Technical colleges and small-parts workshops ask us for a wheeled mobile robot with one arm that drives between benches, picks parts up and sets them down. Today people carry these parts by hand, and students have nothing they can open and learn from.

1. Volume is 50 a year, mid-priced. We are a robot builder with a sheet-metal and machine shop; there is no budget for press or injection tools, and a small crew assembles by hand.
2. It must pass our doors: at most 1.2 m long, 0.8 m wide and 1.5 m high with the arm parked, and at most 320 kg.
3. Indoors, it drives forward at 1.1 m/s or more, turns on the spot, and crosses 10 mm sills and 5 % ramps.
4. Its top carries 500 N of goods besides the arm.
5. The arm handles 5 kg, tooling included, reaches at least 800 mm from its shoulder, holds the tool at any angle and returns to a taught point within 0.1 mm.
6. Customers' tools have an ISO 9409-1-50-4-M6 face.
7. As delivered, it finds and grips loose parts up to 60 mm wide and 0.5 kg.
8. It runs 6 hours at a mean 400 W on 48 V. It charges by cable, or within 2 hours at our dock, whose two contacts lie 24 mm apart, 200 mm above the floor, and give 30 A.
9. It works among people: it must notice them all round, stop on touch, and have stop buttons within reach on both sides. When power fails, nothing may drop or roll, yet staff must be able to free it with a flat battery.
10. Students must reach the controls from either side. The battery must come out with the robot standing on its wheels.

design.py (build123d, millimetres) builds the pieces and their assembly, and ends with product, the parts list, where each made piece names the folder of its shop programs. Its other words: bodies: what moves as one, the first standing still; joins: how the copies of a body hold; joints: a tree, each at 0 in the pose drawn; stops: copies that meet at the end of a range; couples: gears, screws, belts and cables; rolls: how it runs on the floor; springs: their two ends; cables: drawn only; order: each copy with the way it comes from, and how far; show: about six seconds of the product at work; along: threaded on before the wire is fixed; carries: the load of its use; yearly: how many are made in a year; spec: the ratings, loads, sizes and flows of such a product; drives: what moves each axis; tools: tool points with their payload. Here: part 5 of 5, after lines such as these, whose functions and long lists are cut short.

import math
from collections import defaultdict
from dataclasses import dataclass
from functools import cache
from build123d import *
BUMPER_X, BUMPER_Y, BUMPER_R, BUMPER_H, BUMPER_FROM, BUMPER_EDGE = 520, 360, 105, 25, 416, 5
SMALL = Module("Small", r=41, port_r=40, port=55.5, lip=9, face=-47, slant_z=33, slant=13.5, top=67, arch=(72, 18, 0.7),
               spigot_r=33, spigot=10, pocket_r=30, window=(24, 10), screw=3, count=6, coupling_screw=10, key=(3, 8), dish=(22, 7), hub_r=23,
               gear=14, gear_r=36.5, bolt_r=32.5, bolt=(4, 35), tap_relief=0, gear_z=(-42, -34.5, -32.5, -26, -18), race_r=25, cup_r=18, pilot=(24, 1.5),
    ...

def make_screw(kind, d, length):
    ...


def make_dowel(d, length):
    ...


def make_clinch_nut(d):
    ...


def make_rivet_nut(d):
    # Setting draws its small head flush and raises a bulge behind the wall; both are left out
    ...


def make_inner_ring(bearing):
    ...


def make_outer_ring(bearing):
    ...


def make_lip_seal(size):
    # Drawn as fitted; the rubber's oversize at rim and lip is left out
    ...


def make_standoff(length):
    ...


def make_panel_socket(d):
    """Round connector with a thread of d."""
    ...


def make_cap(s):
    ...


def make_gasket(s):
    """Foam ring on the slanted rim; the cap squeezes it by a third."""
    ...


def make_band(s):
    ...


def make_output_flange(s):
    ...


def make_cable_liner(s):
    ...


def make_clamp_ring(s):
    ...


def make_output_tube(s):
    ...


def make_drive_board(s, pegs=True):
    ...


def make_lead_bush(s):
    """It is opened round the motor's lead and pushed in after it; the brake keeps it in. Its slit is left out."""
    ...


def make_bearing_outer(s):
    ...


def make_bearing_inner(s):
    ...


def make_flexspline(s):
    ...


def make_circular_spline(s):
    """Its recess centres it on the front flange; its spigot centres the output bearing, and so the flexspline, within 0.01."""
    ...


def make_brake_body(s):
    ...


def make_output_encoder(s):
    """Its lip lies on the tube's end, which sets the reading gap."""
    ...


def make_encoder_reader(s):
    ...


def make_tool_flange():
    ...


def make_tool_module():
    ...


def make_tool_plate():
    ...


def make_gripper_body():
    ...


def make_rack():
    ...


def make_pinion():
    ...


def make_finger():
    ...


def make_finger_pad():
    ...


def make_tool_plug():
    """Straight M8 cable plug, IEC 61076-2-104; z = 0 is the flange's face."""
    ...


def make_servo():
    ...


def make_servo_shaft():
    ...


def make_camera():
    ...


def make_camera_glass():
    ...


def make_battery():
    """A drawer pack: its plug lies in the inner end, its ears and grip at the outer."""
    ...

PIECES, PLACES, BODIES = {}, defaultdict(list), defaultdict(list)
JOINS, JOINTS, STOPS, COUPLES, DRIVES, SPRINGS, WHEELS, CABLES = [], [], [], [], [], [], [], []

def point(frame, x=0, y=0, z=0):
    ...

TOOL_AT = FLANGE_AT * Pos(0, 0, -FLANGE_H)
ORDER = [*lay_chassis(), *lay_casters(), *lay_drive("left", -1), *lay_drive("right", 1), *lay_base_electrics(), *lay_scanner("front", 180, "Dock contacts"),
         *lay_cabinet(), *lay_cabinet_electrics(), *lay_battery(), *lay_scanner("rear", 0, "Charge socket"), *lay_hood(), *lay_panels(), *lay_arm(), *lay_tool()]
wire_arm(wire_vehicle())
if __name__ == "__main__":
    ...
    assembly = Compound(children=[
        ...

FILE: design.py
        *[at * make_circular_spline(SMALL) for at in PLACES["Small circular spline"]],  # Small circular spline
        *[at * make_bearing_outer(SMALL) for at in PLACES["Small bearing outer"]],  # Small bearing outer
        *[at * make_brake_body(SMALL) for at in PLACES["Small brake"]],  # Small brake
        *[at * make_encoder_reader(SMALL) for at in PLACES["Small encoder reader"]],  # Small encoder reader
        *[at * make_cap(SMALL) for at in PLACES["Small cap"]],  # Small cap
        *[at * make_flexspline(SMALL) for at in PLACES["Small flexspline"]],  # Small flexspline
        *[at * make_bearing_inner(SMALL) for at in PLACES["Small bearing inner"]],  # Small bearing inner
        *[at * make_clamp_ring(SMALL) for at in PLACES["Small clamp ring"]],  # Small clamp ring
        *[at * make_output_tube(SMALL) for at in PLACES["Small output tube"]],  # Small output tube
        *[at * make_output_flange(SMALL) for at in PLACES["Small output flange"]],  # Small output flange
        *[at * make_output_encoder(SMALL) for at in PLACES["Small output encoder"]],  # Small output encoder
        *[at * make_lip_seal(SMALL.seal) for at in PLACES["Small shaft seal"]],  # Small shaft seal
        *[at * make_lip_seal(SMALL.tube_seal) for at in PLACES["Small tube seal"]],  # Small tube seal
        *[at * make_drive_board(SMALL) for at in PLACES["Small drive board"]],  # Small drive board
        *[at * make_inner_ring(SMALL.rear_bearing) for at in PLACES["Bearing 6803 inner"]],  # Bearing 6803 inner
        *[at * make_outer_ring(SMALL.rear_bearing) for at in PLACES["Bearing 6803 outer"]],  # Bearing 6803 outer
        *[at * make_lead_bush(SMALL) for at in PLACES["Small lead bush"]],  # Small lead bush
        *[at * make_gasket(SMALL) for at in PLACES["Small gasket"]],  # Small gasket
        *[at * make_cable_liner(SMALL) for at in PLACES["Small cable liner"]],  # Small cable liner
        *[at * make_band(SMALL) for at in PLACES["Small band"]],  # Small band
        *[at * make_tool_flange() for at in PLACES["Tool flange"]],  # Tool flange
        *[at * make_panel_socket(8) for at in PLACES["Tool socket"]],  # Tool socket
        *[at * make_tool_module() for at in PLACES["Tool module"]],  # Tool module
        *[at * make_tool_plate() for at in PLACES["Tool plate"]],  # Tool plate
        *[at * make_gripper_body() for at in PLACES["Gripper body"]],  # Gripper body
        *[at * make_servo() for at in PLACES["Servo"]],  # Servo
        *[at * make_servo_shaft() for at in PLACES["Servo shaft"]],  # Servo shaft
        *[at * make_pinion() for at in PLACES["Pinion"]],  # Pinion
        *[at * make_camera() for at in PLACES["Camera"]],  # Camera
        *[at * make_camera_glass() for at in PLACES["Camera glass"]],  # Camera glass
        *[at * make_rack() for at in PLACES["Rack"]],  # Rack
        *[at * make_finger() for at in PLACES["Finger"]],  # Finger
        *[at * make_finger_pad() for at in PLACES["Finger pad"]],  # Finger pad
        *[at * make_tool_plug() for at in PLACES["Tool plug"]],  # Tool plug
        *[at * make_battery() for at in PLACES["Battery"]],  # Battery
        *[at * make_rivet_nut(5) for at in PLACES["Rivet nut M5"]],  # Rivet nut M5
        *[at * make_screw("ISO4762", 8, 12) for at in PLACES["Cap screw M8x12"]],  # Cap screw M8x12
        *[at * make_screw("ISO4762", 6, 25) for at in PLACES["Cap screw M6x25"]],  # Cap screw M6x25
        *[at * make_screw("ISO4762", 6, 16) for at in PLACES["Cap screw M6x16"]],  # Cap screw M6x16
        *[at * make_screw("ISO4762", 6, 20) for at in PLACES["Cap screw M6x20"]],  # Cap screw M6x20
        *[at * make_screw("ISO4762", 8, 16) for at in PLACES["Cap screw M8x16"]],  # Cap screw M8x16
        *[at * make_screw("ISO4762", 8, 25) for at in PLACES["Cap screw M8x25"]],  # Cap screw M8x25
        *[at * make_screw("ISO4762", 8, 160) for at in PLACES["Cap screw M8x160"]],  # Cap screw M8x160
        *[at * make_screw("ISO4762", 4, 6) for at in PLACES["Cap screw M4x6"]],  # Cap screw M4x6
        *[at * make_screw("ISO4762", 6, 12) for at in PLACES["Cap screw M6x12"]],  # Cap screw M6x12
        *[at * make_screw("ISO4762", 4, 10) for at in PLACES["Cap screw M4x10"]],  # Cap screw M4x10
        *[at * make_screw("ISO4762", 4, 12) for at in PLACES["Cap screw M4x12"]],  # Cap screw M4x12
        *[at * make_screw("ISO10642", 4, 20) for at in PLACES["Sunk screw M4x20"]],  # Sunk screw M4x20
        *[at * make_screw("ISO10642", 4, 12) for at in PLACES["Sunk screw M4x12"]],  # Sunk screw M4x12
        *[at * make_screw("ISO7380", 5, 12) for at in PLACES["Button screw M5x12"]],  # Button screw M5x12
        *[at * make_rivet_nut(4) for at in PLACES["Rivet nut M4"]],  # Rivet nut M4
        *[at * make_rivet_nut(6) for at in PLACES["Rivet nut M6"]],  # Rivet nut M6
        *[at * make_clinch_nut(4) for at in PLACES["Clinch nut M4"]],  # Clinch nut M4
        *[at * make_screw("ISO4762", 4, 30) for at in PLACES["Cap screw M4x30"]],  # Cap screw M4x30
        *[at * make_dowel(5, 24) for at in PLACES["Dowel 5x24"]],  # Dowel 5x24
        *[at * make_screw("ISO7380", 5, 10) for at in PLACES["Button screw M5x10"]],  # Button screw M5x10
        *[at * make_screw("ISO4762", 12, 20) for at in PLACES["Cap screw M12x20"]],  # Cap screw M12x20
        *[at * make_screw("ISO4762", 3, 6) for at in PLACES["Cap screw M3x6"]],  # Cap screw M3x6
        *[at * make_screw("ISO7380", 4, 10) for at in PLACES["Button screw M4x10"]],  # Button screw M4x10
        *[at * make_screw("ISO7380", 5, 16) for at in PLACES["Button screw M5x16"]],  # Button screw M5x16
        *[at * make_dowel(6, 28) for at in PLACES["Dowel 6x28"]],  # Dowel 6x28
        *[at * make_dowel(6, 16) for at in PLACES["Dowel 6x16"]],  # Dowel 6x16
        *[at * make_screw("ISO4762", 8, 30) for at in PLACES["Cap screw M8x30"]],  # Cap screw M8x30
        *[at * make_screw("ISO4762", 3, 12) for at in PLACES["Cap screw M3x12"]],  # Cap screw M3x12
        *[at * make_screw("ISO4762", 4, 14) for at in PLACES["Cap screw M4x14"]],  # Cap screw M4x14
        *[at * make_screw("ISO4762", 5, 55) for at in PLACES["Cap screw M5x55"]],  # Cap screw M5x55
        *[at * make_screw("ISO4762", 6, 30) for at in PLACES["Cap screw M6x30"]],  # Cap screw M6x30
        *[at * make_dowel(4, 10) for at in PLACES["Dowel 4x10"]],  # Dowel 4x10
        *[at * make_screw("ISO4762", 3, 35) for at in PLACES["Cap screw M3x35"]],  # Cap screw M3x35
        *[at * make_standoff(40) for at in PLACES["Standoff 40"]],  # Standoff 40
        *[at * make_standoff(6) for at in PLACES["Standoff 6"]],  # Standoff 6
        *[at * make_screw("ISO7380", 3, 6) for at in PLACES["Button screw M3x6"]],  # Button screw M3x6
        *[at * make_screw("ISO10642", 4, 14) for at in PLACES["Sunk screw M4x14"]],  # Sunk screw M4x14
        *[at * make_screw("ISO4026", 5, 5) for at in PLACES["Set screw M5x5"]],  # Set screw M5x5
        *[at * make_dowel(3, 8) for at in PLACES["Dowel 3x8"]],  # Dowel 3x8
        *[at * make_dowel(4, 8) for at in PLACES["Dowel 4x8"]],  # Dowel 4x8
        *[at * make_dowel(4, 26) for at in PLACES["Dowel 4x26"]],  # Dowel 4x26
        *[at * make_dowel(3, 18) for at in PLACES["Dowel 3x18"]],  # Dowel 3x18
        *[at * make_screw("ISO4026", 2, 3) for at in PLACES["Set screw M2x3"]],  # Set screw M2x3
        *[at * make_screw("ISO10642", 3, 12) for at in PLACES["Sunk screw M3x12"]],  # Sunk screw M3x12
        *[at * make_screw("ISO4762", 2.5, 8) for at in PLACES["Cap screw M2.5x8"]],  # Cap screw M2.5x8
        *[at * make_screw("ISO4762", 3, 10) for at in PLACES["Cap screw M3x10"]],  # Cap screw M3x10
        *[at * make_screw("ISO4762", 4, 20) for at in PLACES["Cap screw M4x20"]],  # Cap screw M4x20
        *[at * make_screw("ISO4762", 4, 35) for at in PLACES["Cap screw M4x35"]],  # Cap screw M4x35
        *[at * make_screw("ISO4762", 3, 25) for at in PLACES["Cap screw M3x25"]],  # Cap screw M3x25
        *[at * make_standoff(30) for at in PLACES["Standoff 30"]],  # Standoff 30
        *[at * make_screw("ISO10642", 3, 10) for at in PLACES["Sunk screw M3x10"]],  # Sunk screw M3x10
        *[at * make_dowel(6, 12) for at in PLACES["Dowel 6x12"]],  # Dowel 6x12
        *[at * make_screw("ISO10642", 3, 16) for at in PLACES["Sunk screw M3x16"]],  # Sunk screw M3x16
        *[at * make_screw("ISO4026", 3, 4) for at in PLACES["Set screw M3x4"]],  # Set screw M3x4
        *[at * make_screw("ISO10642", 6, 16) for at in PLACES["Sunk screw M6x16"]],  # Sunk screw M6x16
        *[at * make_screw("ISO4026", 12, 20) for at in PLACES["Set screw M12x20"]],  # Set screw M12x20
    ])

product = {
    "name": "Wheeled mobile manipulator",
    "yearly": 50,
    "pieces": PIECES,
    "bodies": dict(BODIES),
    "joins": JOINS,
    "joints": JOINTS,
    "stops": STOPS,
    "couples": COUPLES,
    "springs": SPRINGS,
    "drives": DRIVES,
    "tools": [{"on": "Tool flange-1", "at": point(TOOL_AT), "payload_kg": 5}],
    "carries": [{"on": ["Deck-1"], "newtons": 500}],
    "rolls": {"along": [1, 0, 0], "wheels": WHEELS},
    # 48 V, 63 A, 2 x 10 mm2: battery with 80 A fuse > blind-mate receptacle > main switch behind the near door > terminal block. Extra-low voltage, floating: the frame needs no earth.
    # Charging, 10 mm2 cores: the socket (40 A) and the dock contacts (30 A) go to the battery's two inputs, which it closes only on a charger, so both are dead to the touch.
    #   The battery reports its charge and temperature to the vehicle controller by CAN.
    # Switched 48 V, 2 x 10 mm2: terminal block > two safety contactors in series, with the precharge relay beside them > three 25 A breakers > 2 x 4 mm2 > arm controller (20 A) and two wheel drives (15 A each).
    # 24 V, 10 A, never switched by a stop: terminal block's 10 A fuse > converter > logic of the arm controller, computer and its screen, gateway, two fans, safety controller,
    #   floor camera, vehicle controller; 150 W in all. Nothing feeds the arm's 48 V bus but the two contactors.
    # Arm logic line, 48 V 0.2 A, never switched by a stop: terminal block's first 1 A fuse > each joint board's 5 V converter > processor, CAN and encoders. No copper joins it to a bridge or brake.
    # Arm release line, 48 V 0.75 A: terminal block's second 1 A fuse > the safety controller's two relay contacts in series > each joint board's brake coil and the 12 V converter of its gate drivers.
    #   When it opens, all six brakes fall in and no bridge can switch, whatever a processor or transistor does. The contactors and each board's brake transistor are the second
    #   channel; at each start every processor reads its brake's return, and so tests line and transistor.
    # Safety inputs, all on two channels: four stop buttons in one loop, the floor camera and the reset button, at the safety controller; both scanners' safe outputs, the four safety edges (each side's is plugged into an end's)
    #   and both wheels' speed, at its safety module in the base, which the safety bus also feeds. None passes the vehicle controller.
    # Scanner or floor camera stop: arm and wheels ramp down under power and are watched at rest. Stop button or safety edge: they ramp down; after 0.5 s the release line opens, and after
    #   0.8 s both contactors drop and the wheel brakes fall in, until the reset button is pressed. While the arm works, the wheel drives are in safe torque off, and the controller ramps
    #   J1 and J2 within their rated torque.
    # The wheels ramp from 1.3 m/s in 0.7 s and 0.46 m, which needs a friction of 0.45 with the deck loaded; the fields reach 0.9 m ahead. Backward, where nothing looks under
    #   the scan plane, the speed monitors allow 0.12 m/s, which stops within the safety edge's 9 mm.
    #   Turning and passing people stay within the same 0.12 m/s at the edges.
    # Brake release, 48 V 1 A: terminal block's 2 A fuse > release unit, whose accumulator works with the battery flat. While the release button is held, and the contactors are open,
    #   it lifts both wheel brakes, or feeds the logic and release lines so that the one joint that is selected lifts its brake.
    # Wheels: each drive has a power and brake cable and an encoder cable to its gearmotor, and CAN with 24 V from the vehicle controller,
    #   which also feeds the four light strips and reads the scanners' maps by Ethernet. The gateway's coaxial lead goes to the antenna on the front panel.
    # Arm: 48 V (red), 0 V (black) and the CAN pair (blue) run from the arm controller through each hollow shaft, board to board, to the tool module; the logic and release lines (yellow pair)
    #   end at J6. The cores are thin-wall ETFE: 1.5 mm2 up to J3, and beyond it 0.75 mm2, which the wrist's Micro-Fit contacts take; the pairs are 0.14 mm2. Each wrist board has a 6.3 A
    #   fuse at its inlet, whose two-row plug fits no other socket. Each board drives its motor (orange wires: 1.5 mm2 for 18 A peak, 0.25 mm2 for 4 A) and brake (red lead), and reads its two encoders (5 V; grey ribbon) and the
    #   motor's thermistor (blue lead).
    # Tool: the tool module gives the gripper's servo (0.6 A) and the camera (0.2 A) 24 V and RS-485 through the two M8 sockets.
    "cables": CABLES,
    "order": ORDER,
    "show": [
        {"move": {"roll": -300}, "seconds": 1.2},
        {"move": {"J1": -70, "J2": 25, "J3": -25, "J6": 45}, "seconds": 1.4},
        {"move": {"J2": 45, "J3": -35, "J4": 10}, "seconds": 0.8},
        {"move": {"grip": -150}, "seconds": 0.5},
        {"move": {"J2": 0, "J3": -30, "J4": -30, "J5": 35}, "seconds": 0.9},
        {"move": {"J1": 110, "J2": 10, "J3": 0, "J4": 10, "J5": 0, "J6": -45}, "seconds": 1.6},
        {"move": {"grip": 0}, "seconds": 0.5}],
    "spec": {"grams": 250000, "size": [2 * BUMPER_X, None, None], "volts": 48, "watts": 400, "run_hours": 6, "mates": [["Tool flange-1", "PCD 50"]]},
}
